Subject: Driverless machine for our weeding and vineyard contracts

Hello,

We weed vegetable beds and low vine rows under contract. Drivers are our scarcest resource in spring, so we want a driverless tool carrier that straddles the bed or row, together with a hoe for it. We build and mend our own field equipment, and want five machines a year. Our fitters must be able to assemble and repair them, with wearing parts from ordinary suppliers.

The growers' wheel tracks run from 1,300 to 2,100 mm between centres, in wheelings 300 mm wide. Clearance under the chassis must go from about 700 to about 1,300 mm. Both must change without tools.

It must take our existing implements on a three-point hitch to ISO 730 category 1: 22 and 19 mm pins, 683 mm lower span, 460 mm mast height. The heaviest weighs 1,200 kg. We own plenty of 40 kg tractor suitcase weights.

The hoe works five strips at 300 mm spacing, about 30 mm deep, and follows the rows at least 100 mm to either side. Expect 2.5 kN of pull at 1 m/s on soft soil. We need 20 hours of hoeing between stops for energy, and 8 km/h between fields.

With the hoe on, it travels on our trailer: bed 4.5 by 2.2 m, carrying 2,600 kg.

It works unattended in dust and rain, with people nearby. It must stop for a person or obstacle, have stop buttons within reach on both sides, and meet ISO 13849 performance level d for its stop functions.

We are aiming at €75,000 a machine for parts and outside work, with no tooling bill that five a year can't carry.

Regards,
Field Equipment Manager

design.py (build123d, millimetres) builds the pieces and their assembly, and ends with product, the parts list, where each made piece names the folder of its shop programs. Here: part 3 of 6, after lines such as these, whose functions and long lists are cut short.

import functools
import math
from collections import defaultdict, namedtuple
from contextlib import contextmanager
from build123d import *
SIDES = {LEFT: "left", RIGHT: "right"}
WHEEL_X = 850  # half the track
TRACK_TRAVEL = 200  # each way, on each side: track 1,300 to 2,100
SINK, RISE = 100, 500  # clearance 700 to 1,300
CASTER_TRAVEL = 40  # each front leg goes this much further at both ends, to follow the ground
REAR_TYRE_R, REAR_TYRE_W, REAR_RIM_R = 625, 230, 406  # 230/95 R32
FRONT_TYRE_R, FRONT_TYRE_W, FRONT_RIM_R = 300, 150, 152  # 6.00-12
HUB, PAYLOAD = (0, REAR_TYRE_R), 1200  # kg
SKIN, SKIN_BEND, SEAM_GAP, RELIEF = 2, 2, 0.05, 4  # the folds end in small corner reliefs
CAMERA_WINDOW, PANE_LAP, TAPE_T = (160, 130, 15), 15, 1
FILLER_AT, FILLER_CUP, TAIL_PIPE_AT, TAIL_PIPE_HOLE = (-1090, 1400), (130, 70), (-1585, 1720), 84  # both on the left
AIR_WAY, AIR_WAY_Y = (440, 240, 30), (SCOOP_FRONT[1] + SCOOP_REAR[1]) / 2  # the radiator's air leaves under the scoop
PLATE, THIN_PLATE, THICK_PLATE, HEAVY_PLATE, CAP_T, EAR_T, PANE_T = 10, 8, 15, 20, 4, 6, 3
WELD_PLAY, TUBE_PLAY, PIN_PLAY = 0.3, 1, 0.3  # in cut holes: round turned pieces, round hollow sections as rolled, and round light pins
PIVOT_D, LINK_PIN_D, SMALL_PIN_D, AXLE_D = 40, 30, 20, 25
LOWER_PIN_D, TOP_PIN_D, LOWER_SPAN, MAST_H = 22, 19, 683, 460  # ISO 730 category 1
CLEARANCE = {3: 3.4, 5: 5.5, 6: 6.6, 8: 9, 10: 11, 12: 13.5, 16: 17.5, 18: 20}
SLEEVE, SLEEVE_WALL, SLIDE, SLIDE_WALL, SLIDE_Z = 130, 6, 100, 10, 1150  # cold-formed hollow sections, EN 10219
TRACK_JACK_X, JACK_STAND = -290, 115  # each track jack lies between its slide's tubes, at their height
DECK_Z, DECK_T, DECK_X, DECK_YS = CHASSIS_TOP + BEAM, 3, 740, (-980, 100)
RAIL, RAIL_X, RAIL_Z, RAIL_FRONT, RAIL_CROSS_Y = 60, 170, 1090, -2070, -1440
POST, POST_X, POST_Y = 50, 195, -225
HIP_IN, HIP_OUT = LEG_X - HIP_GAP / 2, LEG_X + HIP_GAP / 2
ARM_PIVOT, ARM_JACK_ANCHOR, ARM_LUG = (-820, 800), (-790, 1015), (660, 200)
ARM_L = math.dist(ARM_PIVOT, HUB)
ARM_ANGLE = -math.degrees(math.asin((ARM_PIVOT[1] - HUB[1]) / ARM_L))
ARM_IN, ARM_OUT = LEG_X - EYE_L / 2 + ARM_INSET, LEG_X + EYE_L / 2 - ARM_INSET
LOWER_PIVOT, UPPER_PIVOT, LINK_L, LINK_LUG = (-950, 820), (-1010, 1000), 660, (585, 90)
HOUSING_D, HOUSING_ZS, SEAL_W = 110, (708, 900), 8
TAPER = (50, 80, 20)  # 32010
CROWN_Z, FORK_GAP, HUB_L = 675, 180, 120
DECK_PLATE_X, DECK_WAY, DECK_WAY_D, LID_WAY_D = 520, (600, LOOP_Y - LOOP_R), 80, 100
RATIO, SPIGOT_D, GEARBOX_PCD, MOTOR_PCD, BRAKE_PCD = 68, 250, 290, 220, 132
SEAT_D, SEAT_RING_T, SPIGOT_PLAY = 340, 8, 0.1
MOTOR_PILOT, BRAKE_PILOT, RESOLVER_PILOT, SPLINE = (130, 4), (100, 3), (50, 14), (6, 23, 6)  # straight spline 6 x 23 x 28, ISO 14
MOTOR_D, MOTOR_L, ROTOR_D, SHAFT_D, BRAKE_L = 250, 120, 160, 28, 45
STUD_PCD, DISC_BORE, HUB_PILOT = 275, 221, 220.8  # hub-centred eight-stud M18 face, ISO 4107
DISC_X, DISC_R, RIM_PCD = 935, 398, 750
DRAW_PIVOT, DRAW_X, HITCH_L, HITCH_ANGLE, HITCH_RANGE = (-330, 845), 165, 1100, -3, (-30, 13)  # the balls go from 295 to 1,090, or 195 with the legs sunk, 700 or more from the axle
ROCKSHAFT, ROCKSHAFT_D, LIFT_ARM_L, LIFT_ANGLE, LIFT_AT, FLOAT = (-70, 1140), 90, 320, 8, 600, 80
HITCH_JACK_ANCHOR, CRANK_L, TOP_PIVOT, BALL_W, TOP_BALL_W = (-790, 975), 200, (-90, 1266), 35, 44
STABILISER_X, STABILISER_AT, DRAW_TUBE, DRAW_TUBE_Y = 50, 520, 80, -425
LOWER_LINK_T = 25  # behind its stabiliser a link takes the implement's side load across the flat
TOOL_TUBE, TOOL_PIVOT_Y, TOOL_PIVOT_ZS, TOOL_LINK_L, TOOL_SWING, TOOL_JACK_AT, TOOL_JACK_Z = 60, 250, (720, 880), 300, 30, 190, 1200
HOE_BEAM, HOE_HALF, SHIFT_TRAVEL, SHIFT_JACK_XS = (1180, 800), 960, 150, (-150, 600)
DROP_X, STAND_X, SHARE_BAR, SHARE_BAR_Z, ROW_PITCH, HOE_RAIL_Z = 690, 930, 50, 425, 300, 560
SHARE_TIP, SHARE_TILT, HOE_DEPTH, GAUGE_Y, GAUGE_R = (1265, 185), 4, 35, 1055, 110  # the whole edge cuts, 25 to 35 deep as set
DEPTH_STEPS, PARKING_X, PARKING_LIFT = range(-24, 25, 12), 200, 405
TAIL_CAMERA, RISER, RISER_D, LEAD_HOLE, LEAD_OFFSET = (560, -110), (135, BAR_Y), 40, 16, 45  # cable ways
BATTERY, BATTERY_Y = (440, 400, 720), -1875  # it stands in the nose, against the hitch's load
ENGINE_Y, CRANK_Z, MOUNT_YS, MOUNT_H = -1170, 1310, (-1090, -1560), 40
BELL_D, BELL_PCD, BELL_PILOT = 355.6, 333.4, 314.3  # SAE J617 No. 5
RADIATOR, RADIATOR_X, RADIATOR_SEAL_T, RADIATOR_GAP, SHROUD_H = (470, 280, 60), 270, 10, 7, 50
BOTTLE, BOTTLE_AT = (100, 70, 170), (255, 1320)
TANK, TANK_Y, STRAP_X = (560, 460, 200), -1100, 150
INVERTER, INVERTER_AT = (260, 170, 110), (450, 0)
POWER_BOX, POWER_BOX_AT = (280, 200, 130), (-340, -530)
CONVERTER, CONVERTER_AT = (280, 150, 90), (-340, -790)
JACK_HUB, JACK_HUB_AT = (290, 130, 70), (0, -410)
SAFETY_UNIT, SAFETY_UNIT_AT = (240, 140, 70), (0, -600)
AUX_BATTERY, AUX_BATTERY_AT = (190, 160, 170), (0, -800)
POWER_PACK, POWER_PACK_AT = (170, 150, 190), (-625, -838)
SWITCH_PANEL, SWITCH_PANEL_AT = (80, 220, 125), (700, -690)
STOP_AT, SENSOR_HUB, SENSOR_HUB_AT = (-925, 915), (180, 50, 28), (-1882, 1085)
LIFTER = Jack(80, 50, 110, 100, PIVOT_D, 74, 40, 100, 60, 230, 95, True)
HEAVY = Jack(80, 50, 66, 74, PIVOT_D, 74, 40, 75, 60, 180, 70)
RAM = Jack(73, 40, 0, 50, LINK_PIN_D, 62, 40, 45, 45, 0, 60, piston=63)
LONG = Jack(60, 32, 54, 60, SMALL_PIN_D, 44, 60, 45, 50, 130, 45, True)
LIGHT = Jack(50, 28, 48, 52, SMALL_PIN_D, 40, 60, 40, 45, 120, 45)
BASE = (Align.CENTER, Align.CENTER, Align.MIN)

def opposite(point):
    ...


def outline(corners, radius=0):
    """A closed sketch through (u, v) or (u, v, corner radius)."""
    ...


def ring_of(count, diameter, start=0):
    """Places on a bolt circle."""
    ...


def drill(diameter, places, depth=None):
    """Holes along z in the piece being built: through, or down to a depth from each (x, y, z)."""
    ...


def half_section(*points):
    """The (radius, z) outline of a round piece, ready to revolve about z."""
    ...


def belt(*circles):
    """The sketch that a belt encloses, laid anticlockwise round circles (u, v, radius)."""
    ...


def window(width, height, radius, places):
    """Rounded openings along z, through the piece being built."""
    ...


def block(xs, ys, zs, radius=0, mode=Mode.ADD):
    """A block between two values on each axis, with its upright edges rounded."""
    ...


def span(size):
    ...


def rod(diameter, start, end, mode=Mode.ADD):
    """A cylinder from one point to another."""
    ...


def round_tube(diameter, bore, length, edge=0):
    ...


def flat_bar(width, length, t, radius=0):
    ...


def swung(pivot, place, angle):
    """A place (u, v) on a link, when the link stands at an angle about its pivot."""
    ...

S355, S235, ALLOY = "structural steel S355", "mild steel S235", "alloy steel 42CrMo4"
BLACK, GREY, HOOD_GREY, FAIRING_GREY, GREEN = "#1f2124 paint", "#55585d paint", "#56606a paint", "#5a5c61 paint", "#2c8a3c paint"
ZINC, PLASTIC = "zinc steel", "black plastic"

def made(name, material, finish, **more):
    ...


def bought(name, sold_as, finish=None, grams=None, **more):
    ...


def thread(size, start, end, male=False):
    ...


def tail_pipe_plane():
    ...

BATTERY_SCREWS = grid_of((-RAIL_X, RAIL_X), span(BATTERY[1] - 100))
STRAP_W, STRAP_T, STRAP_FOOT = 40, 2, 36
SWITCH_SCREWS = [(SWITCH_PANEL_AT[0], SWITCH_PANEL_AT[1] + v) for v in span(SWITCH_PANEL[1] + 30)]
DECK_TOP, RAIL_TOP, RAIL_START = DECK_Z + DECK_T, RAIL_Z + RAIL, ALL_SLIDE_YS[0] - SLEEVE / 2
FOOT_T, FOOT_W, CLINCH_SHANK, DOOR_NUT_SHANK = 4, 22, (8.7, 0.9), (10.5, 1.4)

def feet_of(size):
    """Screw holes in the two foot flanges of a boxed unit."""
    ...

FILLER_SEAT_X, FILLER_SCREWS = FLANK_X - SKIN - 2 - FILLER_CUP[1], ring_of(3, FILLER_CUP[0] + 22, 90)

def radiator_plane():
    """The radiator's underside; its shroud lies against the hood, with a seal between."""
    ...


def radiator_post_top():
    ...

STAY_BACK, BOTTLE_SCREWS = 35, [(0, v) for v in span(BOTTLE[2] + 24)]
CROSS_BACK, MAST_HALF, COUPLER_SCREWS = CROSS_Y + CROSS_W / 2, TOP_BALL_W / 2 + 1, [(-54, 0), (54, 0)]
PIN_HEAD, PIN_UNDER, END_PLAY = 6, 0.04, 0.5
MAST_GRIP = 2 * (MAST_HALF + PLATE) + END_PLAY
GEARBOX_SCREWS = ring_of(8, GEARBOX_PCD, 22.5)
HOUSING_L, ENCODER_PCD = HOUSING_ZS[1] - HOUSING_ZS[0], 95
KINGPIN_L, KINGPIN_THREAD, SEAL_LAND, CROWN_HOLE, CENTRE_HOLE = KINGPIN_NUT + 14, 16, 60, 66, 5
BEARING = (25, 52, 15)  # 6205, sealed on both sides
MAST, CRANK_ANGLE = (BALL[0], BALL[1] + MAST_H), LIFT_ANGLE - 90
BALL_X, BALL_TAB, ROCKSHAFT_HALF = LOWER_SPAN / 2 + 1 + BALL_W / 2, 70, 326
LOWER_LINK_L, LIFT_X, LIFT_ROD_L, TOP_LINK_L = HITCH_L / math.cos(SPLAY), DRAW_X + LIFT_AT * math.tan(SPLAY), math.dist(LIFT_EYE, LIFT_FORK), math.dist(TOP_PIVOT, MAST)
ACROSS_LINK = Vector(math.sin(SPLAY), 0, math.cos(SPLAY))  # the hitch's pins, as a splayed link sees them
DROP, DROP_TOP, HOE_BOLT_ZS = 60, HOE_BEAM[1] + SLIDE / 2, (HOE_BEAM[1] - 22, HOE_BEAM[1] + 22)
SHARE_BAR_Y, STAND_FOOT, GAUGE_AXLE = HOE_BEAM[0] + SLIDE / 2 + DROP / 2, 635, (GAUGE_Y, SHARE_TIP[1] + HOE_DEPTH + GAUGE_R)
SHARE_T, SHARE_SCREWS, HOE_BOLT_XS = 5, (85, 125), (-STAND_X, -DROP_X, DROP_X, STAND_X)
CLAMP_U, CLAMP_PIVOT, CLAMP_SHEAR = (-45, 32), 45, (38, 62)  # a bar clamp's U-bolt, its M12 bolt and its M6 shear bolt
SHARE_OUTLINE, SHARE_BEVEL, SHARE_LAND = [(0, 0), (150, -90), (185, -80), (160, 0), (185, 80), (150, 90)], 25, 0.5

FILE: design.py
@made("Share", "wear steel 450 HB", BLACK)
def make_share():
    """A heart-shaped sweep with its point at the origin, bevelled along both leading edges."""
    with BuildPart() as share:
        extrude(outline(SHARE_OUTLINE), SHARE_T)
        for x, y in (SHARE_OUTLINE[1], SHARE_OUTLINE[-1]):
            out = Vector(-abs(y), math.copysign(x, y), 0).normalized()
            split(bisect_by=Plane((0, 0, SHARE_LAND), z_dir=out * math.tan(math.radians(SHARE_BEVEL)) + Vector(0, 0, 1)), keep=Keep.BOTTOM)
        drill(CLEARANCE[8], [(u, 0) for u in SHARE_SCREWS])
    return share.part


@made("Gauge stem", S355, BLACK)
def make_gauge_stem():
    """It slides on its clamp's M12 bolt, and a row of holes for the M6 bolt sets the depth."""
    y, z, reach = SHARE_BAR_Y - SHARE_BAR / 2, SHARE_BAR_Z, max(DEPTH_STEPS)
    top, knee = z + reach + 20, z - CLAMP_SHEAR[0] - reach - 20
    with BuildPart() as stem:
        extrude(outline([(y - 22, top, 12), (y - 80, top, 12), (y - 80, knee + 15, 30), (GAUGE_Y - 25, GAUGE_AXLE[1] + 25, 20), (GAUGE_Y - 25, GAUGE_AXLE[1] - 25, 20),
                         (y - 22, knee - 35, 40)]), PLATE)
        with BuildSketch(Plane.XY.offset(PLATE)):
            with Locations((y - CLAMP_PIVOT, z)):
                SlotCenterToCenter(2 * reach, CLEARANCE[12], rotation=90)
        extrude(amount=-PLATE, mode=Mode.SUBTRACT)
        drill(CLEARANCE[6], [(y - CLAMP_SHEAR[1], z - CLAMP_SHEAR[0] + step) for step in DEPTH_STEPS])
    return stem.part


# ---------------------------------------------------------------- bought: screw jacks and oil cylinders

ARM_JACK_EYE, LINK_JACK_EYE = swung(ARM_PIVOT, ARM_LUG, ARM_ANGLE), (LOWER_PIVOT[0] - LINK_LUG[0], LOWER_PIVOT[1] + LINK_LUG[1])
CRANK_EYE, TOOL_JACK_EYE = swung(ROCKSHAFT, (CRANK_L, 0), CRANK_ANGLE), (TOOL_PIVOT_Y + TOOL_JACK_AT, TOOL_PIVOT_ZS[0])
TOOL_JACK_ANCHOR = (TOOL_JACK_EYE[0], TOOL_JACK_Z)
ARM_RANGE = [-math.degrees(math.asin((ARM_PIVOT[1] - HUB[1] + drop) / ARM_L)) - ARM_ANGLE for drop in (RISE, -SINK)]
LINK_RANGE = [math.degrees(math.asin(drop / LINK_L)) for drop in (-SINK - CASTER_TRAVEL, RISE + CASTER_TRAVEL)]


def lift_angle(link_angle):
    """Where the lift arms stand, with the lower links at that angle and hanging on their rods."""
    y, z = swung(DRAW_PIVOT, (LIFT_AT, 0), link_angle)
    gap = math.dist((y, z), ROCKSHAFT)
    return math.degrees(math.atan2(z - ROCKSHAFT[1], y - ROCKSHAFT[0]) + math.acos((gap ** 2 + LIFT_ARM_L ** 2 - LIFT_ROD_L ** 2) / (2 * gap * LIFT_ARM_L)))


def lengths(anchor, pivot, eye, angles):
    """A jack's length as drawn, closed and open, when its eye swings about a pivot."""
    arm = (eye[0] - pivot[0], eye[1] - pivot[1])
    return (math.dist(anchor, eye), *sorted(round(math.dist(anchor, swung(pivot, arm, angle))) for angle in angles))


LIFT_RANGE, TRACK_EYE_X = [lift_angle(angle) - LIFT_ANGLE for angle in HITCH_RANGE], HIP_IN - PLATE - JACK_STAND + SLEEVE / 2
TRACK_JACK_L, SHIFT_JACK_L = TRACK_EYE_X - TRACK_JACK_X, SHIFT_JACK_XS[1] - SHIFT_JACK_XS[0]
JACKS = {  # frame size; length as drawn, closed and open; rated and peak force in N; speed in mm/s; grams
    "Track": (LONG, TRACK_JACK_L, TRACK_JACK_L - TRACK_TRAVEL, TRACK_JACK_L + TRACK_TRAVEL, 20000, 28000, 12, 15000),
    "Rear": (HEAVY, *lengths(ARM_JACK_ANCHOR, ARM_PIVOT, ARM_JACK_EYE, ARM_RANGE), 55000, 80000, 6, 28000),
    "Front": (RAM, *lengths(UPPER_PIVOT, LOWER_PIVOT, LINK_JACK_EYE, LINK_RANGE), 40000, 59000, 7, 13000),  # 130 and 190 bar
    "Hitch": (LIFTER, *lengths(HITCH_JACK_ANCHOR, ROCKSHAFT, CRANK_EYE, LIFT_RANGE), 50000, 70000, 30, 32000),
    "Tool": (LIGHT, *lengths(TOOL_JACK_ANCHOR, (TOOL_PIVOT_Y, TOOL_PIVOT_ZS[0]), TOOL_JACK_EYE, (-TOOL_SWING, TOOL_SWING)), 6000, 9000, 20, 6500),
    "Shift": (LIGHT, SHIFT_JACK_L, SHIFT_JACK_L - SHIFT_TRAVEL, SHIFT_JACK_L + SHIFT_TRAVEL, 4000, 6000, 50, 9000)}
GLAND_L, NUT_L = 20, 35


def jack_part(kind, part):
    size, _, closed, opened, rated, _, speed, grams = JACKS[kind]
    screw = f"roller screw actuator {rated // 1000} kN, 150 kN static" if size in (HEAVY, LIFTER) else f"ball screw actuator {rated // 1000} kN"
    sold_as = f"electric cylinder, {screw}, stroke {opened - closed}, 96 V {round(rated * speed / 700, -1):.0f} W, with driver, brake, absolute encoder and dry bushes in its eyes"
    share = 0.88
    if size.piston:
        sold_as, share = f"single-acting hydraulic cylinder {size.piston}/{size.rod}, 210 bar, stroke {opened - closed}, with hose-burst valve, breather, 24 V CAN position sensor and dry bushes in its eyes", 0.65
    return bought(f"{kind} jack {part}", sold_as, "#7d838a paint" if part == "barrel" else "chrome", round(grams * (share if part == "barrel" else 1 - share)))


def jack_eye(size):
    way = Vector(0, 1, 0) if size.turned else Vector(1, 0, 0)
    rod(size.eye, way * -size.width / 2, way * size.width / 2)
    rod(size.bore + 0.04, way * -size.width, way * size.width, Mode.SUBTRACT)


def jack_socket(size):
    """Where the cable leaves the motor's end."""
    return (0, size.offset + size.motor / 5, size.neck + size.case + size.motor_l + 14)


def jack_barrel(kind):
    """Its eye lies at the origin, its tube along z and its motor toward +y."""
    size, _, closed, opened = JACKS[kind][:4]
    mouth, case_end = closed - size.nose, size.neck + size.case
    with BuildPart() as barrel:
        rod(min(size.rod, size.width) - 2, (0, 0, 0), (0, 0, size.neck))
        jack_eye(size)
        extrude(Plane.XY.offset(size.neck) * belt((0, 0, size.barrel / 2 + 4), (0, size.offset, size.motor / 2 + 3)), size.case)
        rod(size.barrel, (0, 0, case_end), (0, 0, mouth))
        rod(size.motor, (0, size.offset, case_end), (0, size.offset, case_end + size.motor_l))
        socket = jack_socket(size)
        rod(18, socket, (*socket[:2], case_end))
        rod(size.rod + 14.2, (0, 0, mouth - GLAND_L), (0, 0, mouth - GLAND_L - NUT_L - opened + closed), Mode.SUBTRACT)
        rod(size.rod + 0.1, (0, 0, mouth), (0, 0, mouth - GLAND_L), Mode.SUBTRACT)
    return barrel.part


def jack_rod(kind):
    """Its eye lies at the origin; the nut or piston on its inner end stops the stroke both ways."""
    size, _, closed, opened = JACKS[kind][:4]
    nut = -(size.nose + GLAND_L + opened - closed)
    with BuildPart() as ram:
        rod(size.rod, (0, 0, 1 - size.eye / 2 if size.rod <= size.width else 15 - size.nose), (0, 0, nut))
        rod(min(size.rod, size.width) - 2, (0, 0, 0), (0, 0, nut))
        jack_eye(size)
        rod(size.piston - 0.2 if size.piston else size.rod + 14, (0, 0, nut), (0, 0, nut - NUT_L))
    return ram.part


@jack_part("Track", "barrel")
def make_track_jack_barrel():
    return jack_barrel("Track")


@jack_part("Track", "rod")
def make_track_jack_rod():
    return jack_rod("Track")


@jack_part("Rear", "barrel")
def make_rear_jack_barrel():
    return jack_barrel("Rear")


@jack_part("Rear", "rod")
def make_rear_jack_rod():
    return jack_rod("Rear")


RAM_MOUTH = JACKS["Front"][2] - RAM.nose
RAM_PORT, RAM_SOCKET = (0, -RAM.offset, RAM.neck - 10), (0, RAM.offset, RAM_MOUTH)


@jack_part("Front", "barrel")
def make_front_jack_barrel():
    """Its eye lies at the origin and its tube along z; the hose comes in below, and the sensor's lead leaves at the mouth."""
    closed, opened = JACKS["Front"][2:4]
    middle, floor = RAM.neck + RAM.case / 2, RAM_MOUTH - GLAND_L - NUT_L - opened + closed
    with BuildPart() as barrel:
        rod(RAM.rod - 2, (0, 0, 0), (0, 0, RAM.neck))
        jack_eye(RAM)
        extrude(Plane.XY.offset(RAM.neck) * belt((0, 0, RAM.barrel / 2 + 2), (*RAM_PORT[:2], 14)), RAM.case)
        rod(RAM.barrel, (0, 0, RAM.neck), (0, 0, RAM_MOUTH))
        block((-12, 12), (0, RAM.offset + 10), (RAM_MOUTH - 60, RAM_MOUTH - 14), 4)
        for at, z in ((RAM_PORT, RAM.neck), (RAM_SOCKET, RAM_MOUTH - 14)):
            rod(16, at, (*at[:2], z))
        rod(RAM.piston, (0, 0, RAM_MOUTH - GLAND_L), (0, 0, floor), Mode.SUBTRACT)
        rod(RAM.rod + 0.1, (0, 0, RAM_MOUTH), (0, 0, RAM_MOUTH - GLAND_L), Mode.SUBTRACT)
        for start, end in ((RAM_PORT, (*RAM_PORT[:2], middle + 6)), ((0, 0, floor), (0, 0, middle - 6))):  # the oil's way
            rod(8, start, end, Mode.SUBTRACT)
        rod(7, (*RAM_PORT[:2], middle), (0, 0, middle), Mode.SUBTRACT)
    return barrel.part


@jack_part("Front", "rod")
def make_front_jack_rod():
    return jack_rod("Front")


@jack_part("Hitch", "barrel")
def make_hitch_jack_barrel():
    return jack_barrel("Hitch")


@jack_part("Hitch", "rod")
def make_hitch_jack_rod():
    return jack_rod("Hitch")


@jack_part("Tool", "barrel")
def make_tool_jack_barrel():
    return jack_barrel("Tool")


@jack_part("Tool", "rod")
def make_tool_jack_rod():
    return jack_rod("Tool")


@jack_part("Shift", "barrel")
def make_shift_jack_barrel():
    return jack_barrel("Shift")


@jack_part("Shift", "rod")
def make_shift_jack_rod():
    return jack_rod("Shift")


# ---------------------------------------------------------------- bought: rear drives, along z from the arm's seat

SEAT_X, SEAT_T = ARM_OUT + SEAT_RING_T, THICK_PLATE + SEAT_RING_T
HUB_FACE, MOTOR_FACE, STUD_L, O_RING = DISC_X - SEAT_X, -SEAT_T - 1, 38, (140, 3)
GEARBOX = f"planetary wheel gearbox {RATIO}:1, 7000 N m peak, on taper roller bearings with a face seal"
MOTOR = "permanent magnet motor 96 V 10 kW, 32 N m rated, 70 N m peak, 3000 rpm, IP67"
BRAKE = "spring-applied disc brake 24 V 40 W, 80 N m, with a hand release for towing"
MOTOR_BACK, PILOT_PLAY = MOTOR_FACE - MOTOR_L, 0.04
BRAKE_BACK, RESOLVER_H = MOTOR_BACK - BRAKE_L, 14
MOTOR_SOCKET, RESOLVER_SOCKET, BRAKE_SOCKET = (45, 98, MOTOR_BACK - 20), (0, 47, BRAKE_BACK - RESOLVER_H / 2), (87, 0, MOTOR_BACK - 25)  # motor and brake have one at each end


def pilot(size, z, mode=Mode.ADD):
    """A centring spigot from z toward +z with a lead-in, or the recess that takes it."""
    r, length = (size[0] - PILOT_PLAY * (mode == Mode.ADD)) / 2, size[1] + 0.5 * (mode == Mode.SUBTRACT)
    revolve(half_section((0, z), (r, z), (r, z + length - 0.5), (r - 0.5, z + length), (0, z + length)), Axis.Z, mode=mode)

def splined(zs, play=0, mode=Mode.ADD):
    """A length of splined shaft, or its hole."""
    count, root, width = SPLINE
    with BuildSketch(Plane.XY.offset(zs[0])) as section:
        with PolarLocations(SHAFT_D / 2, count):
            Rectangle(SHAFT_D / 2, width + play)
        Circle((root + play) / 2)
        Circle((SHAFT_D + play) / 2, mode=Mode.INTERSECT)
    extrude(section.sketch, zs[1] - zs[0], mode=mode)


@bought("Gearbox case", GEARBOX, BLACK, 30000, threads=[*(thread(12, (u, v, 0), (u, v, 22)) for u, v in GEARBOX_SCREWS),
                                                      *(thread(10, (u, v, MOTOR_FACE), (u, v, MOTOR_FACE + 24)) for u, v in ring_of(4, MOTOR_PCD, 45))])
def make_gearbox_case():
    """Its spigot passes through the arm, and carries the motor on a machined face with a pilot and an O-ring's groove."""
    seat, (bore, cord), spigot = MOTOR_FACE + MOTOR_PILOT[1] + 4, O_RING, (SPIGOT_D - SPIGOT_PLAY) / 2
    with BuildPart() as case:
        revolve(half_section((30, seat), (20, seat), (20, MOTOR_FACE), (bore / 2 - 0.5, MOTOR_FACE), (bore / 2 - 0.5, MOTOR_FACE + 0.75 * cord),
                             (bore / 2 + cord + 0.5, MOTOR_FACE + 0.75 * cord), (bore / 2 + cord + 0.5, MOTOR_FACE), (spigot - 1, MOTOR_FACE), (spigot, MOTOR_FACE + 1),
                             (spigot, 0), (162, 0), (162, 22), (128, 30), (128, HUB_FACE - 60), (120, HUB_FACE - 32), (90.1, HUB_FACE - 32), (90.1, 110), (30, 110)), Axis.Z)
        pilot(MOTOR_PILOT, MOTOR_FACE, Mode.SUBTRACT)
        drill(12, GEARBOX_SCREWS)
        drill(10, [(u, v, MOTOR_FACE + 24) for u, v in ring_of(4, MOTOR_PCD, 45)], 24)
    return case.part


@bought("Motor seal", f"ORING {O_RING[0]}x{O_RING[1]}")
def make_motor_seal():
    with BuildPart() as ring:
        Torus(sum(O_RING) / 2, O_RING[1] / 2)
    return ring.part


@bought("Gearbox hub", GEARBOX, GREY, 20000, threads=[thread(18, (u, v, HUB_FACE + STUD_L), (u, v, HUB_FACE + 4), True) for u, v in ring_of(8, STUD_PCD, 22.5)])
def make_gearbox_hub():
    with BuildPart() as hub:
        revolve(half_section((0, 110.5), (90, 110.5), (90, HUB_FACE - 31), (160, HUB_FACE - 22), (160, HUB_FACE), (HUB_PILOT / 2, HUB_FACE),
                             (HUB_PILOT / 2, HUB_FACE + 11), (HUB_PILOT / 2 - 2, HUB_FACE + 13), (0, HUB_FACE + 13)), Axis.Z)
        for u, v in ring_of(8, STUD_PCD, 22.5):
            rod(18, (u, v, HUB_FACE), (u, v, HUB_FACE + STUD_L))
    return hub.part


@bought("Gearbox sun", GEARBOX, "steel", 1500)
def make_gearbox_sun():
    mouth = MOTOR_FACE + MOTOR_PILOT[1] + 4.2
    with BuildPart() as sun:
        rod(59.9, (0, 0, mouth), (0, 0, 110))
        splined((mouth, 45), 0.1, Mode.SUBTRACT)
        with Locations((0, 0, mouth)):  # lead-in
            Cone(SHAFT_D / 2 + 1, SPLINE[1] / 2 - 1, 3, align=BASE, mode=Mode.SUBTRACT)
    return sun.part


@bought("Motor stator", MOTOR, "#34373b paint", 21000, threads=[thread(6, (u, v, MOTOR_BACK), (u, v, MOTOR_BACK + 14)) for u, v in ring_of(3, BRAKE_PCD, 30)])
def make_motor_stator():
    with BuildPart() as stator:
        rod(MOTOR_D, (0, 0, MOTOR_FACE), (0, 0, MOTOR_BACK))
        for z in range(MOTOR_BACK + 15, MOTOR_FACE - 15, 14):
            revolve(half_section((MOTOR_D / 2 - 7, z), (MOTOR_D, z), (MOTOR_D, z + 7), (MOTOR_D / 2 - 7, z + 7)), Axis.Z, mode=Mode.SUBTRACT)
        block(span(2 * MOTOR_SOCKET[0]), (80, 116), (MOTOR_BACK - 40, MOTOR_BACK), 8)
        pilot(MOTOR_PILOT, MOTOR_FACE)
        pilot(BRAKE_PILOT, MOTOR_BACK, Mode.SUBTRACT)
        rod(ROTOR_D + 2, (0, 0, MOTOR_FACE - 20), (0, 0, MOTOR_BACK + 20), Mode.SUBTRACT)
        drill(SHAFT_D + 7.06, [(0, 0)])
        drill(CLEARANCE[10], ring_of(4, MOTOR_PCD, 45))
        for u, v in ring_of(3, BRAKE_PCD, 30):
            rod(6, (u, v, MOTOR_BACK), (u, v, MOTOR_BACK + 14), Mode.SUBTRACT)
    return stator.part


@bought("Motor rotor", MOTOR, "steel", 10000)
def make_motor_rotor():
    with BuildPart() as rotor:
        rod(ROTOR_D, (0, 0, MOTOR_FACE - 26), (0, 0, MOTOR_BACK + 26))
        rod(SHAFT_D + 15, (0, 0, MOTOR_FACE - 20.2), (0, 0, MOTOR_BACK + 20.2))
        rod(SHAFT_D + 7, (0, 0, MOTOR_FACE), (0, 0, MOTOR_BACK))
        splined((MOTOR_FACE, 40))
        splined((MOTOR_BACK - 24, MOTOR_BACK))
        rod(12, (0, 0, MOTOR_BACK - 24), (0, 0, BRAKE_BACK - 6))
    return rotor.part


@bought("Brake body", BRAKE, "#34373b paint", 5000, threads=[thread(5, (u, v, BRAKE_BACK), (u, v, BRAKE_BACK + 12)) for u, v in ring_of(2, 76)])
def make_brake_body():
    with BuildPart() as body:
        rod(150, (0, 0, MOTOR_BACK), (0, 0, BRAKE_BACK))
        pilot(BRAKE_PILOT, MOTOR_BACK)
        rod(14, BRAKE_SOCKET, opposite(BRAKE_SOCKET))
        pilot(RESOLVER_PILOT, BRAKE_BACK, Mode.SUBTRACT)
        block((15, 35), (-118, -60), (MOTOR_BACK - 30, MOTOR_BACK - 20), 6)  # the release lever
        rod(116, (0, 0, MOTOR_BACK - 6), (0, 0, MOTOR_BACK - 16.4), Mode.SUBTRACT)
        drill(SHAFT_D + 10, [(0, 0)])
        drill(CLEARANCE[6], ring_of(3, BRAKE_PCD, 30))
        for u, v in ring_of(2, 76):
            rod(5, (u, v, BRAKE_BACK), (u, v, BRAKE_BACK + 12), Mode.SUBTRACT)
    return body.part


@bought("Brake disc", BRAKE, "steel", 500)
def make_brake_disc():
    with BuildPart() as disc:
        rod(114, (0, 0, MOTOR_BACK - 6.2), (0, 0, MOTOR_BACK - 16.2))
        splined((BRAKE_BACK, MOTOR_BACK), 0.1, Mode.SUBTRACT)
    return disc.part


@bought("Resolver", "hollow-shaft resolver, size 21, 7 V 10 kHz, in a sealed cap", "aluminium", 350)
def make_resolver():
    """It lies in the brake's bore, to keep clear of the hitch's links on the narrow track."""
    with BuildPart() as resolver:
        rod(90, (0, 0, BRAKE_BACK), (0, 0, BRAKE_BACK - 4))
        rod(62, (0, 0, BRAKE_BACK), (0, 0, BRAKE_BACK - RESOLVER_H))
        rod(12, RESOLVER_SOCKET, (0, 0, RESOLVER_SOCKET[2]))
        pilot(RESOLVER_PILOT, BRAKE_BACK)
        rod(13, (0, 0, BRAKE_BACK + RESOLVER_PILOT[1]), (0, 0, BRAKE_BACK - 9), Mode.SUBTRACT)
        drill(CLEARANCE[5], [(u, v, BRAKE_BACK) for u, v in ring_of(2, 76)])
    return resolver.part


# ---------------------------------------------------------------- bought: wheels, about z with the wheel plane at z = 0

LUGS, LUG_H, BEAD, FLANGE_R = 22, 34, 88, REAR_RIM_R + 22
REAR_WHEEL, FRONT_WHEEL = "row-crop tyre 230/95 R32 on a W7 x 32 rim with eight M16 lugs", "ribbed tyre 6.00-12 on a steel wheel with a hub for two 6205 bearings"
RIM_LUG_ZS = (DISC_X - WHEEL_X - 20, DISC_X - WHEEL_X)


@bought("Rear tyre", REAR_WHEEL, "#45413e rubber", 46000, material="rubber NR")
def make_rear_tyre():
    """The lugs' chevrons point the way that the top of the tyre moves."""
    r, w, base = REAR_TYRE_R, REAR_TYRE_W / 2, REAR_TYRE_R - LUG_H
    half = [(REAR_RIM_R, BEAD - 20), (REAR_RIM_R, BEAD), (FLANGE_R + 2, BEAD), (FLANGE_R + 20, w - 8, 25), (500, w, 150), (base - 30, w - 6), (base - 8, w - 32), (base, 36)]
    room = [(base - 20, 30, 60), (base - 34, w - 30, 35), (480, w - 18, 100), (FLANGE_R + 8, BEAD - 20)]
    crown = [(0, w), (r - 24, w), (r - 6, w - 20), (r, 55)]
    stations = [(-10, 74, 12, base - 12), (55, 4, 15, base - 14), (w - 20, -42, 17, base - 26), (w - 2, -58, 18, base - 44)]

    def flipped(points):
        return [(p[0], -p[1], *p[2:]) for p in reversed(points)]

    with BuildPart() as lug_bar:
        loft([Plane.XY.offset(z) * outline([(root, y - half_w - 5), (r + 2, y - half_w), (r + 2, y + half_w), (root, y + half_w + 5)])
              for z, y, half_w, root in stations], ruled=True)
        revolve(half_section(*crown, *flipped(crown)), Axis.Z, mode=Mode.INTERSECT)
    pair = [lug_bar.part, mirror(lug_bar.part, Plane.XY).rotate(Axis.Z, 180 / LUGS)]
    with BuildPart() as tyre:
        revolve(half_section(*half, *flipped(half), *flipped(room), *room), Axis.Z)
        add([bar.rotate(Axis.Z, 360 * k / LUGS) for bar in pair for k in range(LUGS)])
    return tyre.part


@bought("Rear rim", REAR_WHEEL, "#8d8a86 paint", 30000,
        threads=[thread(16, (u, v, RIM_LUG_ZS[1]), (u, v, RIM_LUG_ZS[0])) for u, v in ring_of(8, RIM_PCD)])
def make_rear_rim():
    r = REAR_RIM_R
    half = [(r - 22, 30), (r, 50), (r, BEAD), (FLANGE_R, BEAD), (FLANGE_R, BEAD + 14), (r + 4, BEAD + 10), (r - 5, BEAD), (r - 5, 52), (r - 27, 32)]
    with BuildPart() as rim:
        revolve(half_section(*half, *((u, -v) for u, v in reversed(half))), Axis.Z)
        with BuildSketch(Plane.XY.offset(RIM_LUG_ZS[0])):
            with PolarLocations(r - 28, 8):
                Rectangle(50, 60)
        extrude(amount=RIM_LUG_ZS[1] - RIM_LUG_ZS[0])
        drill(16, [(u, v, RIM_LUG_ZS[1]) for u, v in ring_of(8, RIM_PCD)], RIM_LUG_ZS[1] - RIM_LUG_ZS[0])
    return rim.part


FRONT_BEAD = 52


@bought("Front tyre", FRONT_WHEEL, "#45413e rubber", 9000, material="rubber NR")
def make_front_tyre():
    r, w = FRONT_TYRE_R, FRONT_TYRE_W / 2
    half = [(FRONT_RIM_R, FRONT_BEAD - 12), (FRONT_RIM_R, FRONT_BEAD), (FRONT_RIM_R + 18, FRONT_BEAD), (195, w, 40), (255, w, 60), (r - 14, w - 14, 8), (r - 7, 45),
            (r - 18, 42), (r - 16, 36), (r - 3, 33), (r, 16), (r - 12, 14), (r - 12, 9), (r, 7)]
    room = [(r - 28, 30, 20), (240, w - 12, 30), (195, w - 14, 20), (FRONT_RIM_R + 20, FRONT_BEAD - 12)]
    with BuildPart() as tyre:
        revolve(half_section(*half, *((p[0], -p[1], *p[2:]) for p in half[::-1] + room[::-1]), *room), Axis.Z)
    return tyre.part


@bought("Front rim", FRONT_WHEEL, "#8d8a86 paint", 7000, material=S235)
def make_front_rim():
    r, seat, end = FRONT_RIM_R, BEARING[1] / 2, HUB_L / 2
    half = [(seat - 3.5, end - BEARING[2]), (seat, end - BEARING[2]), (seat, end), (seat + 8, end), (seat + 8, 14), (70, 3), (r - 16, 3), (r - 16, 24), (r - 4, 34),
            (r - 4, FRONT_BEAD + 4), (r + 16, FRONT_BEAD + 9), (r + 16, FRONT_BEAD), (r, FRONT_BEAD), (r, 32), (r - 12, 22)]
    with BuildPart() as rim:
        revolve(half_section(*half, *((u, -v) for u, v in reversed(half))), Axis.Z)
    return rim.part


@bought("Gauge wheel", "gauge wheel 220 x 60, rubber on polyamide, plain bore 20", "#2a2320 rubber", 1800)
def make_gauge_wheel():
    w = LIGHT.width / 2
    half = [(SMALL_PIN_D / 2 + 0.1, w), (22, w), (26, 6), (GAUGE_R - 36, 6), (GAUGE_R - 32, w - 1), (GAUGE_R, w - 1, 18)]
    with BuildPart() as wheel:
        revolve(half_section(*half, *((p[0], -p[1], *p[2:]) for p in reversed(half))), Axis.Z)
    return wheel.part


# ---------------------------------------------------------------- bought: bearings and fittings


@bought("Wheel bearing inner", "BEARING 6205")
def make_wheel_bearing_inner():
    return round_tube(33.6, BEARING[0], BEARING[2])


@bought("Wheel bearing outer", "BEARING 6205")
def make_wheel_bearing_outer():
    return round_tube(BEARING[1], 33.7, BEARING[2])


@bought("Taper cone", "taper roller bearing 32010, 50 x 80 x 20", "steel", 240)
def make_taper_cone():
    with BuildPart() as cone:
        revolve(half_section((TAPER[0] / 2, 0), (37.5, 0), (33, TAPER[2] - 1), (TAPER[0] / 2, TAPER[2] - 1)), Axis.Z)
    return cone.part


@bought("Taper cup", "taper roller bearing 32010, 50 x 80 x 20", "steel", 130)
def make_taper_cup():
    with BuildPart() as cup:
        revolve(half_section((36.59, 4), (TAPER[1] / 2, 4), (TAPER[1] / 2, TAPER[2]), (32.8, TAPER[2])), Axis.Z)
    return cup.part


@bought("Swivel seal", "lip seal 60 x 80 x 8, NBR", "black rubber", 35, material="rubber NBR")
def make_swivel_seal():
    with BuildPart() as seal:
        revolve(half_section((SEAL_LAND / 2, 0), (TAPER[1] / 2, 0), (TAPER[1] / 2, SEAL_W), (TAPER[1] / 2 - 2, SEAL_W), (TAPER[1] / 2 - 2, 2),
                             (SEAL_LAND / 2 + 2, 2), (SEAL_LAND / 2 + 2, 6), (SEAL_LAND / 2, 6)), Axis.Z)
    return seal.part


@bought("Locknut", "self-locking shaft nut KM10, M50 x 1.5", "steel", 150, threads=[thread(TAPER[0], (0, 0, 0), (0, 0, 11))])
def make_locknut():
    with BuildPart() as nut:
        add(round_tube(70, TAPER[0], 11))
        with PolarLocations(35, 4):
            Box(5, 6, 11, align=BASE, mode=Mode.SUBTRACT)
    return nut.part


ENCODER_SOCKET = (0, 0, 48)


@bought("Swivel encoder", "contactless absolute angle encoder, 24 V CAN, in a sealed cap", PLASTIC, 220)
def make_swivel_encoder():
    with BuildPart() as encoder:
        revolve(half_section((39, 0), (HOUSING_D / 2, 0), (HOUSING_D / 2, 4), (42, 4), (42, 32), (8, 36), (8, ENCODER_SOCKET[2]), (0, ENCODER_SOCKET[2]), (0, 18), (39, 18)), Axis.Z)
        drill(CLEARANCE[5], ring_of(3, ENCODER_PCD))
    return encoder.part


@bought("Encoder magnet", "MAGNET 10x4")
def make_encoder_magnet():
    """Magnetised across its diameter."""
    with BuildPart() as magnet:
        Cylinder(5, 4, align=BASE)
    return magnet.part


def ball_eye(at, ball_w, diameter, housing_w, bore=22.4, way=Vector(0, 0, 1), pin_way=None):
    """A housing about one way, and in it a ball that has swivelled to its pin's way."""
    at, pin_way = Vector(at), pin_way or way
    rod(diameter, at - way * housing_w / 2, at + way * housing_w / 2)
    rod(bore + 12, at - pin_way * ball_w / 2, at + pin_way * ball_w / 2)
    rod(bore, at - pin_way * ball_w, at + pin_way * ball_w, Mode.SUBTRACT)


@bought("Ball end", "weld-on lower link ball end, ISO 730 category 1, bore 22.4", BLACK, 900, material=S355)
def make_ball_end():
    with BuildPart() as end:
        block((-BALL_TAB, -20), (-30, 30), span(HEAVY_PLATE))
        ball_eye((0, 0, 0), BALL_W, 74, 22, pin_way=ACROSS_LINK)
    return end.part


@bought("Top link", "turnbuckle top link, ISO 730 category 1, bores 19.3", ZINC, 4200)
def make_top_link():
    with BuildPart() as link:
        rod(24, (22, 0, 0), (TOP_LINK_L - 22, 0, 0))
        rod(42, (150, 0, 0), (TOP_LINK_L - 150, 0, 0))
        rod(10, (TOP_LINK_L / 2, -60, 0), (TOP_LINK_L / 2, 60, 0))
        for x in (0, TOP_LINK_L):
            ball_eye((x, 0, 0), TOP_BALL_W, 56, 26, 19.3)
    return link.part


@bought("Stabiliser", "telescopic lower link stabiliser, category 1: pinned rigid, or unpinned to let the link swing to its stop, 75 each way", ZINC, 2200)
def make_stabiliser():
    """In its link's frame: from the draw shaft, inboard of the link's own ball, to a bolt through the link."""
    root, end = ACROSS_LINK * (STABILISER_X - DRAW_X), Vector(STABILISER_AT, 0, -(LOWER_LINK_T + BALL_W) / 2)
    along = (end - root).normalized()
    with BuildPart() as stay:
        rod(16, root + along * 18, end - along * 16)
        rod(34, root + along * 75, root + along * 260)
        rod(26, root + along * 260, end - along * 60)
        rod(10, root + along * 230 - Vector(0, 24, 0), root + along * 230 + Vector(0, 24, 0))  # the locking pin
        ball_eye(root, TOP_BALL_W, 52, 16, way=Vector(0, 1, 0).cross(-along), pin_way=ACROSS_LINK)
        ball_eye(end, BALL_W, 46, 14, 16.3, Vector(0, 1, 0).cross(-along), Vector(0, 0, 1))
    return stay.part


LIFT_ROD, ROD_MOUTH, FORK_DEPTH = f"levelling lift rod, category 1, with a ball eye, a fork, a screw and {FLOAT} of float", 195, 80
LIFT_FORK_GAP = 50  # the splayed link lies aslant in it


@bought("Lift rod", LIFT_ROD, ZINC, 1500)
def make_lift_rod():
    """Along z from its ball."""
    with BuildPart() as tube:
        rod(24, (0, 0, 20), (0, 0, 70))
        rod(42, (0, 0, 70), (0, 0, ROD_MOUTH))
        ball_eye((0, 0, 0), TOP_BALL_W, 58, 26, way=Vector(1, 0, 0))
        rod(34.2, (0, 0, ROD_MOUTH - 15), (0, 0, ROD_MOUTH - 30 - FLOAT), Mode.SUBTRACT)
        rod(24.1, (0, 0, ROD_MOUTH), (0, 0, ROD_MOUTH - 15), Mode.SUBTRACT)
    return tube.part


@bought("Lift fork", LIFT_ROD, ZINC, 1700)
def make_lift_fork():
    """It hangs on the head of its shank, and slides up when the ground lifts the implement."""
    crotch, half = LIFT_ROD_L - FORK_DEPTH, MAST_HALF + PLATE
    with BuildPart() as fork:
        extrude(Plane.YZ * belt((22, crotch - 12, 0), (0, LIFT_ROD_L, 24), (-22, crotch - 12, 0)), half, both=True)
        block(span(LIFT_FORK_GAP), span(60), (crotch, LIFT_ROD_L + 30), mode=Mode.SUBTRACT)
        rod(LOWER_PIN_D + PIN_PLAY, (-half, 0, LIFT_ROD_L), (half, 0, LIFT_ROD_L), Mode.SUBTRACT)
        rod(24, (0, 0, crotch - 12), (0, 0, ROD_MOUTH - 15))
        rod(34, (0, 0, ROD_MOUTH - 15), (0, 0, ROD_MOUTH - 30))
    return fork.part


LINCH_D, LINCH_PIN = 8, "linch pin 8 x 45, a spring ring clip, ISO 7072"
HAND_PINS = {"Lower hitch pin": (LOWER_PIN_D, MAST_GRIP), "Mast pin": (TOP_PIN_D, MAST_GRIP), "Leg pin": (TOP_PIN_D, DROP + END_PLAY)}


def hand_pin(name):
    """Its head bears at z = 0; it has a ring to pull it by, a tapered nose, and a cross hole that a flat on its head keeps upright."""
    diameter, grip = HAND_PINS[name]
    r, hole, length = diameter / 2 - 0.05, grip + LINCH_D / 2, grip + 20
    with BuildPart() as pin:
        revolve(half_section((0, -10), (r + 4, -10), (r + 5, -9), (r + 5, 0), (r, 0), (r, length - 9), (r - 4, length), (0, length)), Axis.Z)
        split(bisect_by=Plane.YZ.offset(diameter / 2 + 1), keep=Keep.BOTTOM)
        with Locations(Plane.XZ.shift_origin((0, 0, -27)).location):
            Torus(20, 3)
        rod(LINCH_D + 0.2, (-diameter, 0, hole), (diameter, 0, hole), Mode.SUBTRACT)
    return pin.part


@bought("Lower hitch pin", "lower link pin 22 x 66 with a pull ring, ISO 730 category 1", ZINC, 330)
def make_lower_hitch_pin():
    return hand_pin("Lower hitch pin")


@bought("Mast pin", "top link pin 19 x 66 with a pull ring, ISO 730 category 1", ZINC, 250)
def make_mast_pin():
    return hand_pin("Mast pin")


@bought("Leg pin", "clevis pin 19 x 60 with a pull ring", ZINC, 240)
def make_leg_pin():
    return hand_pin("Leg pin")


@bought("Linch pin", LINCH_PIN, ZINC, 24)
def make_linch_pin():
    """Along x through the cross hole."""
    with BuildPart() as pin:
        rod(LINCH_D, (-26, 0, 0), (19, 0, 0))
        block((11, 23), span(11), (-3.4, 7.5), 2)
    return pin.part


@bought("Linch ring", LINCH_PIN, ZINC, 6)
def make_linch_ring():
    """Hinged in the pin's head, and snapped down round the hitch pin's nose."""
    with BuildPart() as ring:
        with Locations((-1, 0, 5.6)):
            Torus(18, 1.5)
        add(make_linch_pin(), mode=Mode.SUBTRACT)
    return ring.part


U_BOLT_L = THIN_PLATE + 20


@bought("U bolt", "square U-bolt M12 for a 50 bar, 8.8", ZINC, 190, threads=[thread(12, (0, v, U_BOLT_L), (0, v, 0), True) for v in span(2 * CLAMP_U[1])])
def make_u_bolt():
    """Round a bar that lies along x, between z = 0 and below."""
    half, back = CLAMP_U[1], -SHARE_BAR - 6
    with BuildPart() as bolt:
        with BuildLine() as path:
            FilletPolyline((0, -half, U_BOLT_L), (0, -half, back), (0, half, back), (0, half, U_BOLT_L), radius=12)
        with BuildSketch(Plane.XY.offset(U_BOLT_L)):
            with Locations((0, -half)):
                Circle(6)
        sweep(path=path.wire())
    return bolt.part


@bought("Window tape", "double-sided acrylic foam tape 1 mm, cut to a frame", "black rubber", material="foam")
def make_window_tape():
    with BuildPart() as tape:
        add(flat_bar(CAMERA_WINDOW[0] + 2 * PANE_LAP, CAMERA_WINDOW[1] + 2 * PANE_LAP, TAPE_T, CAMERA_WINDOW[2]))
        window(*CAMERA_WINDOW, [(0, 0)])
    return tape.part


@bought("Cover latch", "wing-head cover fastener, M8 stud, stainless", "chrome", 60, threads=[thread(8, (0, 0, 0), (0, 0, -14), True)])
def make_cover_latch():
    with BuildPart() as latch:
        revolve(half_section((0, -14), (4, -14), (4, 0), (22, 0), (22, 3), (14, 7), (0, 7)), Axis.Z)
        block((-4, 4), (-26, 26), (6, 20), 3)
    return latch.part


# ---------------------------------------------------------------- bought: power and control

SOCKET_H = 16
BATTERY_SOCKETS = [(x, BATTERY[1] / 2 + 30, 560) for x in (-150, -95, -40, 15)]


@bought("Traction battery", "LiFePO4 battery 96 V 160 Ah with BMS, protection, thermistors, fuse, service disconnect and a contactor in each pole behind a 24 V interlock input, in a steel case", "#2f3338 paint", 175000,
        threads=[thread(12, (u, v, 0), (u, v, 24)) for u, v in BATTERY_SCREWS])
def make_traction_battery():
    with BuildPart() as battery:
        block(span(BATTERY[0]), span(BATTERY[1]), (0, BATTERY[2]), 15)
        for x, y, z in BATTERY_SOCKETS:
            rod(32, (x, y, z), (x, 0, z))
        rod(60, (0, 150, 400), (BATTERY[0] / 2 + 10, 150, 400))  # the service disconnect, behind the door
        block((BATTERY[0] / 2, BATTERY[0] / 2 + 28), (144, 156), (365, 435), 3)
        drill(12, [(u, v, 24) for u, v in BATTERY_SCREWS], 24)
    return battery.part


ENGINE_FOOT_Z, ENGINE_FOOT_T, MOUNT_STUD, BELL_SCREWS = RAIL_TOP + MOUNT_H, 12, 23, ring_of(8, BELL_PCD, 22.5)
EXHAUST_FLANGE, EXHAUST_SCREWS = (110, ENGINE_Y - 100, CRANK_Z + 270), (-30, 30)
COOLANT_PORTS = [(-20, ENGINE_Y - 65, CRANK_Z + 260), (-70, ENGINE_Y - 65, CRANK_Z + 205)]
ENGINE_FRONT = ENGINE_Y - 430


def cross_foot(y, top):
    """A bearer across both engine rails, for two rubber mounts."""
    block(span(2 * RAIL_X + 50), (y - 25, y + 25), (ENGINE_FOOT_Z, ENGINE_FOOT_Z + ENGINE_FOOT_T), 10)
    block((-130, 130), (y - 10, y + 10), (ENGINE_FOOT_Z, top))
    drill(CLEARANCE[8], [(side * RAIL_X, y, ENGINE_FOOT_Z + ENGINE_FOOT_T) for side in SIDES], ENGINE_FOOT_T)


@bought("Diesel engine", "three-cylinder water-cooled diesel engine 0.9 l, 15 kW, SAE 5 housing, with starter, lift pump, run solenoid, air filter with restriction switch, and controller", "#3c4d6b paint", 78000,
        threads=[*(thread(10, (u, ENGINE_Y, CRANK_Z + v), (u, ENGINE_Y - 22, CRANK_Z + v)) for u, v in BELL_SCREWS),
                 *(thread(8, (EXHAUST_FLANGE[0] + u, *EXHAUST_FLANGE[1:]), (EXHAUST_FLANGE[0] + u, EXHAUST_FLANGE[1], EXHAUST_FLANGE[2] - 18)) for u in EXHAUST_SCREWS)])
def make_diesel_engine():
    back, front = ENGINE_Y - 60, ENGINE_FRONT
    with BuildPart() as engine:
        rod(BELL_D, (0, ENGINE_Y, CRANK_Z), (0, back, CRANK_Z))
        rod(BELL_PILOT + 0.06, (0, ENGINE_Y, CRANK_Z), (0, ENGINE_Y - 8, CRANK_Z), Mode.SUBTRACT)
        block((-110, 110), (front, back + 1), (CRANK_Z - 100, CRANK_Z + 110), 20)
        block((-90, 90), (front + 30, back - 10), (CRANK_Z - 190, CRANK_Z - 100), 30)
        block((-100, 60), (front, back - 5), (CRANK_Z + 110, CRANK_Z + 290), 15)
        block((-80, 40), (front + 30, back - 30), (CRANK_Z + 290, CRANK_Z + 340), 30)
        block((59, 160), (EXHAUST_FLANGE[1] - 200, EXHAUST_FLANGE[1] + 25), (EXHAUST_FLANGE[2] - 50, EXHAUST_FLANGE[2]), 10)
        rod(110, (-135, back - 40, CRANK_Z + 270), (-135, front + 70, CRANK_Z + 270))
        rod(80, (-140, back + 1, CRANK_Z + 30), (-140, back - 170, CRANK_Z + 30))
        rod(120, (0, front, CRANK_Z), (0, front - 25, CRANK_Z))
        for diameter, y, low in ((32, front + 45, 70), (10, front + 85, -60)):  # oil filler and dipstick, behind the door
            root, mouth = Vector(90, y, CRANK_Z + low), Vector(155, y, CRANK_Z + 160)
            rod(diameter, root, mouth)
            rod(diameter + 14, mouth, mouth + (mouth - root).normalized() * 16)
        cross_foot(MOUNT_YS[1], ENGINE_FOOT_Z + 40)
        for u, v in BELL_SCREWS:
            rod(10, (u, ENGINE_Y, CRANK_Z + v), (u, ENGINE_Y - 22, CRANK_Z + v), Mode.SUBTRACT)
        drill(8, [(EXHAUST_FLANGE[0] + u, *EXHAUST_FLANGE[1:]) for u in EXHAUST_SCREWS], 18)
    return engine.part


BELL_FLANGE_T, GENERATOR_SOCKET = 12, (0, ENGINE_Y + 135, CRANK_Z + 165)


@bought("Generator", "permanent magnet generator 96 V 12 kW with rectifier and feet, flywheel mounted on SAE 5", "aluminium", 38000)
def make_generator():
    with BuildPart() as generator:
        for diameter, start, end in ((BELL_PILOT, -6, 0), (BELL_D, 0, BELL_FLANGE_T), (280, 0, 155)):
            rod(diameter, (0, ENGINE_Y + start, CRANK_Z), (0, ENGINE_Y + end, CRANK_Z))
        block(span(84), (ENGINE_Y + 60, GENERATOR_SOCKET[1]), (CRANK_Z + 80, CRANK_Z + 190), 8)
        cross_foot(MOUNT_YS[0], ENGINE_FOOT_Z + 40)
        for u, v in BELL_SCREWS:
            rod(CLEARANCE[10], (u, ENGINE_Y, CRANK_Z + v), (u, ENGINE_Y + BELL_FLANGE_T, CRANK_Z + v), Mode.SUBTRACT)
    return generator.part


@bought("Engine mount", "rubber mount 40 x 40 with two M8 x 23 studs", "black rubber", 110,
        threads=[thread(8, (0, 0, 0), (0, 0, -MOUNT_STUD), True), thread(8, (0, 0, MOUNT_H + MOUNT_STUD), (0, 0, MOUNT_H), True)])
def make_engine_mount():
    with BuildPart() as mount:
        rod(40, (0, 0, 0), (0, 0, MOUNT_H))
        rod(8, (0, 0, -MOUNT_STUD), (0, 0, MOUNT_H + MOUNT_STUD))
    return mount.part


@bought("Silencer", "exhaust silencer with spark arrester, heat shield and lagged tail pipe", "steel", 5500)
def make_silencer():
    """On the manifold's flange; its tail pipe stands out through the hood's left brow, far from the fuel and the sensors."""
    mouth = tail_pipe_plane().origin - Vector(EXHAUST_FLANGE)
    way = Vector(0.25, -0.9, 0.35).normalized()
    knee = mouth - way * 110
    with BuildPart() as silencer:
        block((-45, 45), (-22, 22), (0, 8), 15)
        rod(34, (0, 0, 0), (0, 0, 110))
        rod(34, (0, 17, 95), (0, -90, 95))
        rod(130, (-40, -90, 95), (knee.X + 40, -90, 95))
        rod(40, (knee.X, -90, 95), knee)
        with Locations(knee):
            Sphere(21)
        rod(40, knee, mouth + way * 35)
        rod(34, mouth - way * 40, mouth + way * 35, Mode.SUBTRACT)
        drill(CLEARANCE[8], [(u, 0, 8) for u in EXHAUST_SCREWS], 8)
    return silencer.part


RADIATOR_PORTS, FAN_SOCKET = [(x, -100, -30) for x in (-120, -190)], (135, 0, -40)
RADIATOR_NECK = (170, RADIATOR[1] / 2 + 36, RADIATOR[2] + 14)
OVERFLOW = (RADIATOR_NECK[0] + 32, *RADIATOR_NECK[1:])


def radiator_screws():
    return [(side * RADIATOR_X, radiator_plane().to_local_coords(radiator_post_top()).Y) for side in SIDES]


@bought("Radiator", "radiator with filler neck, 0.9 bar pressure cap, air shroud, chaff screen and reversing electric fan 24 V 120 W", "#2a2c2f paint", 10000)
def make_radiator():
    """It lies under the scoop; its fan draws the bay's air in from the open underside, and blows it out, or back to clear the screen.

    It slopes up to the rear, where its neck is the circuit's highest point: it is filled there, and its air and expansion go to the bottle.
    """
    (x, y, z), top = RADIATOR_NECK, RADIATOR[2]
    with BuildPart() as radiator:
        block(span(2 * RADIATOR_X + POST), (-60, 30), (0, FOOT_T), 8)
        block(span(RADIATOR[0]), span(RADIATOR[1]), (0, top + SHROUD_H), 8)
        block(span(AIR_WAY[0]), span(AIR_WAY[1]), (top, top + SHROUD_H), AIR_WAY[2], Mode.SUBTRACT)
        block((x - 30, x + 30), (0, y + 26), (top - 40, top), 8)
        rod(36, (x, y, top), (x, y, z + 10))
        rod(56, (x, y, z + 10), (x, y, z + 24))  # the cap
        rod(8, RADIATOR_NECK, OVERFLOW)
        rod(250, (0, 0, 0), (0, 0, -65))
        rod(14, FAN_SOCKET, (0, 0, FAN_SOCKET[2]))
        for at in RADIATOR_PORTS:
            rod(32, (*at[:2], 0), at)
        drill(CLEARANCE[8], radiator_screws())
    return radiator.part


BOTTLE_PORT = (0, 20 - BOTTLE[2] / 2, BOTTLE[1] + SOCKET_H)


@bought("Coolant bottle", "coolant recovery bottle 1 l, translucent, with level marks and a vented cap", "white plastic", 700)  # weighed half full
def make_coolant_bottle():
    """Its back lies at z = 0, and y points upward."""
    width, depth, height = BOTTLE
    with BuildPart() as bottle:
        block(span(30), span(height + 48), (0, FOOT_T), 8)
        block(span(width), span(height), (0, depth), 12)
        rod(32, (-30, height / 2 - 10, depth / 2), (-30, height / 2 + 24, depth / 2))
        rod(8, BOTTLE_PORT, (*BOTTLE_PORT[:2], 0))
        drill(CLEARANCE[6], BOTTLE_SCREWS)
    return bottle.part


@bought("Radiator seal", "self-adhesive EPDM foam strip 15 x 10", "black rubber", material="foam")
def make_radiator_seal():
    """Stuck under the hood at z = 0, and drawn free: the radiator squeezes it by 30 %."""
    with BuildPart() as seal:
        add(flat_bar(*RADIATOR[:2], RADIATOR_SEAL_T, 8))
        window(*AIR_WAY, [(0, 0)])
    return seal.part


@bought("Auxiliary battery", "two sealed lead-acid batteries in a carrier, 24 V 18 Ah, with a 150 A terminal fuse", PLASTIC, 12500)
def make_auxiliary_battery():
    with BuildPart() as battery:
        add(boxed_unit(AUX_BATTERY, SOCKETS[AUX_BATTERY], socket_d=16))
        block((10, 55), (-12, 12), (AUX_BATTERY[2], AUX_BATTERY[2] + 12), 3)  # the fuse, on plus
    return battery.part


SOCKETS = {AUX_BATTERY: 2, POWER_BOX: 10, CONVERTER: 4, JACK_HUB: 12, SAFETY_UNIT: 18, INVERTER: 5, SENSOR_HUB: 6, POWER_PACK: 3}


def sockets_of(size, count):
    """Keyed sockets along the top of a boxed unit, with room for fingers between; many stand in rows, the front one first."""
    lines = math.ceil(count / 6)
    rows = [(k - (lines - 1) / 2) * size[1] / lines for k in range(lines)]
    each = count // max(lines, 1)
    return [((k - (each - 1) / 2) * (size[0] - 20) / each, y, size[2] + SOCKET_H) for y in rows for k in range(each)]


def boxed_unit(size, sockets, radius=10, socket_d=24):
    with BuildPart() as unit:
        block(span(size[0] + 2 * FOOT_W), span(size[1]), (0, FOOT_T), 6)
        block(span(size[0]), span(size[1]), (FOOT_T, size[2]), radius)
        for x, y, z in sockets_of(size, sockets):
            rod(socket_d, (x, y, size[2]), (x, y, z))
        drill(CLEARANCE[6], feet_of(size))
    return unit.part


TANK_NECK, TANK_PORTS, FILLER_HOSE = (245, 0, TANK[2] + 30), [(-245, y, TANK[2] + SOCKET_H) for y in (-110, -150)], 45


@bought("Fuel tank", "polyethylene diesel tank 50 l with pick-up, return and a filler stub", PLASTIC, 47000)  # weighed full
def make_fuel_tank():
    with BuildPart() as tank:
        block(span(TANK[0]), span(TANK[1]), (0, TANK[2]), 20)
        fillet(tank.edges().group_by(Axis.Z)[-1], 8)
        block(span(2 * STRAP_X - STRAP_W - 0.6), span(TANK[1] - 40), (TANK[2], TANK[2] + 6), 10)  # a raised panel locates it between its straps
        for diameter, (x, y, z) in ((FILLER_HOSE, TANK_NECK), *((12, at) for at in TANK_PORTS)):
            rod(diameter, (x, y, TANK[2] - 10), (x, y, z))
    return tank.part


@bought("Fuel filler", "recessed diesel filler: spill cup with a lip, neck and vented cap", PLASTIC, 600)
def make_fuel_filler():
    """Its back lies at z = 0, and y points upward; what is spilt runs out over the hood's flank."""
    (diameter, depth), tilt = FILLER_CUP, Vector(0, 0.4, 1).normalized()
    with BuildPart() as filler:
        rod(diameter + 40, (0, 0, 0), (0, 0, FOOT_T))
        rod(diameter, (0, 0, 0), (0, 0, depth))
        rod(diameter - 8, (0, 0, FOOT_T), (0, 0, depth), Mode.SUBTRACT)
        rod(FILLER_HOSE, (0, 0, -30), (0, 0, 20))
        rod(FILLER_HOSE + 4, Vector(0, -6, 10), Vector(0, -6, 10) + tilt * 30)
        rod(FILLER_HOSE + 20, Vector(0, -6, 10) + tilt * 26, Vector(0, -6, 10) + tilt * 48)
        drill(CLEARANCE[6], FILLER_SCREWS)
    return filler.part


@bought("Inverter", "motor inverter 96 V 300 A peak, with resolver input, two-channel safe torque off and CAN, IP67, on a heat sink with two sealed fans", "aluminium", 8500)
def make_inverter():
    back, fins = -INVERTER[1] / 2, 70
    with BuildPart() as inverter:
        add(boxed_unit(INVERTER, SOCKETS[INVERTER], socket_d=30))
        for x in range(-110, 111, 10):
            block((x - 1, x + 1), (back - fins, back), (8, INVERTER[2]))
        for x in (-56, 56):
            block((x - 46, x + 46), (back - fins - 25, back - fins), (12, 104))
            rod(86, (x, back - fins - 25, 58), (x, back - fins - 5, 58), Mode.SUBTRACT)
    return inverter.part


@bought("Safety controller", "safety controller 24 V 6 W, ISO 13849 PL d, IP67: ten two-channel inputs with test pulses, radio stop, monitored reset, eight safe outputs, contactor feedback and CAN", "#c9a21a paint", 1700)
def make_safety_controller():
    return boxed_unit(SAFETY_UNIT, SOCKETS[SAFETY_UNIT], socket_d=16)


SWITCH_SOCKETS = {name: (0, 25 * (k - 3.5), SOCKET_H) for k, name in enumerate(("starter", "interlock", "plus", "minus", "enable", "charge", "supply", "reset"))}

@bought("Switch panel", "switch box, IP66: lockable 24 V 250 A isolator, key switch with a fused 30 A relay, reset button and interlocked 96 V charging socket", PLASTIC, 1800)
def make_switch_panel():
    """It hangs from z = 0, and shows its face toward +x below the hood's edge."""
    depth, length, height = SWITCH_PANEL
    with BuildPart() as panel:
        block(span(40), span(length + 60), (-FOOT_T, 0), 8)
        block(span(depth), span(length), (-height, 0), 6)
        for y, diameter, proud in ((-75, 56, 4), (-18, 24, 10), (18, 24, 6), (72, 56, 10)):
            rod(diameter, (depth / 2, y, 38 - height), (depth / 2 + proud, y, 38 - height))
        for at in SWITCH_SOCKETS.values():
            rod(16, at, (*at[:2], 0))
        block((depth / 2, depth / 2 + 11), (-80, -70), (13 - height, 63 - height), 2)  # the isolator's handle
        drill(CLEARANCE[8], [(0, y - SWITCH_PANEL_AT[1]) for _, y in SWITCH_SCREWS])
    return panel.part


@bought("Power box", "power distribution unit 96 V 400 A: main contactor 24 V coil with mirror contact, precharge, fuses and insulation monitor", "#34373b paint", 7000)
def make_power_box():
    return boxed_unit(POWER_BOX, SOCKETS[POWER_BOX], socket_d=28)


@bought("Converter", "isolated DC converter 96 V to 24 V, 40 A, with enable input and fused output", "aluminium", 4000)
def make_converter():
    return boxed_unit(CONVERTER, SOCKETS[CONVERTER])


@bought("Power pack", "hydraulic power pack 96 V 800 W, 2.6 l/min, relief 190 bar, 2 l tank, with CAN driver, lowering valve and a normally closed seat valve at each of two ports", "#34373b paint", 11000)
def make_power_pack():
    """Its two ports share one line, so the casters rise and fall against each other like a tractor's pivoting axle; its pump sets only their mean height.

    The seat valves lock both cylinders when the robot is stopped or switched off, or leans over 8 degrees.
    """
    return boxed_unit(POWER_PACK, SOCKETS[POWER_PACK], socket_d=22)


COUPLER_PINS = [(44, 0, z) for z in (24, 54, 84)]


@bought("Implement coupler", "bulkhead block with three keyed IP67 couplers and their caps: 96 V and CAN, scanner, stop button", PLASTIC, 450)
def make_implement_coupler():
    with BuildPart() as coupler:
        block((-64, 64), (-16, 16), (0, FOOT_T), 8)
        block((-30, 30), (-20, 20), (0, 104), 6)
        for at in COUPLER_PINS:
            rod(20, at, opposite(at))
        drill(CLEARANCE[6], COUPLER_SCREWS)
    return coupler.part


@bought("Jack hub", "fused distribution box for ten actuators, 96 V 80 A and CAN, M23 sockets, behind two 24 V contactors in series with mirror contacts", PLASTIC, 3400)
def make_jack_hub():
    return boxed_unit(JACK_HUB, SOCKETS[JACK_HUB], socket_d=26)


@bought("Sensor hub", "M12 distribution box with a five-port switch, 24 V 2 W, IP67", PLASTIC, 310)
def make_sensor_hub():
    return boxed_unit(SENSOR_HUB, SOCKETS[SENSOR_HUB], 5, 14)


def grommet(hole, bore, sheet):
    """The sheet lies between z = -sheet and 0."""
    r, lip = hole / 2, hole / 2 + 3
    with BuildPart() as ring:
        revolve(half_section((bore / 2, 3), (lip, 3, 2), (lip, 0), (r, 0), (r, -sheet), (r + 1.5, -sheet), (r - 1, -sheet - 4), (bore / 2, -sheet - 4)), Axis.Z)
    return ring.part


@bought("Lead grommet", "cable grommet for a 16 hole in 2 mm sheet", "black rubber", material="rubber EPDM")
def make_lead_grommet():
    return grommet(LEAD_HOLE, 9, SKIN)


@bought("Riser grommet", "split cable grommet for a 40 hole in 2 mm sheet", "black rubber", material="rubber EPDM")
def make_riser_grommet():
    return grommet(RISER_D, 32, SKIN)


@bought("Deck grommet", "cable grommet for an 80 hole in 3 mm sheet", "black rubber", material="rubber EPDM")
def make_deck_grommet():
    return grommet(DECK_WAY_D, DECK_WAY_D - 12, DECK_T)
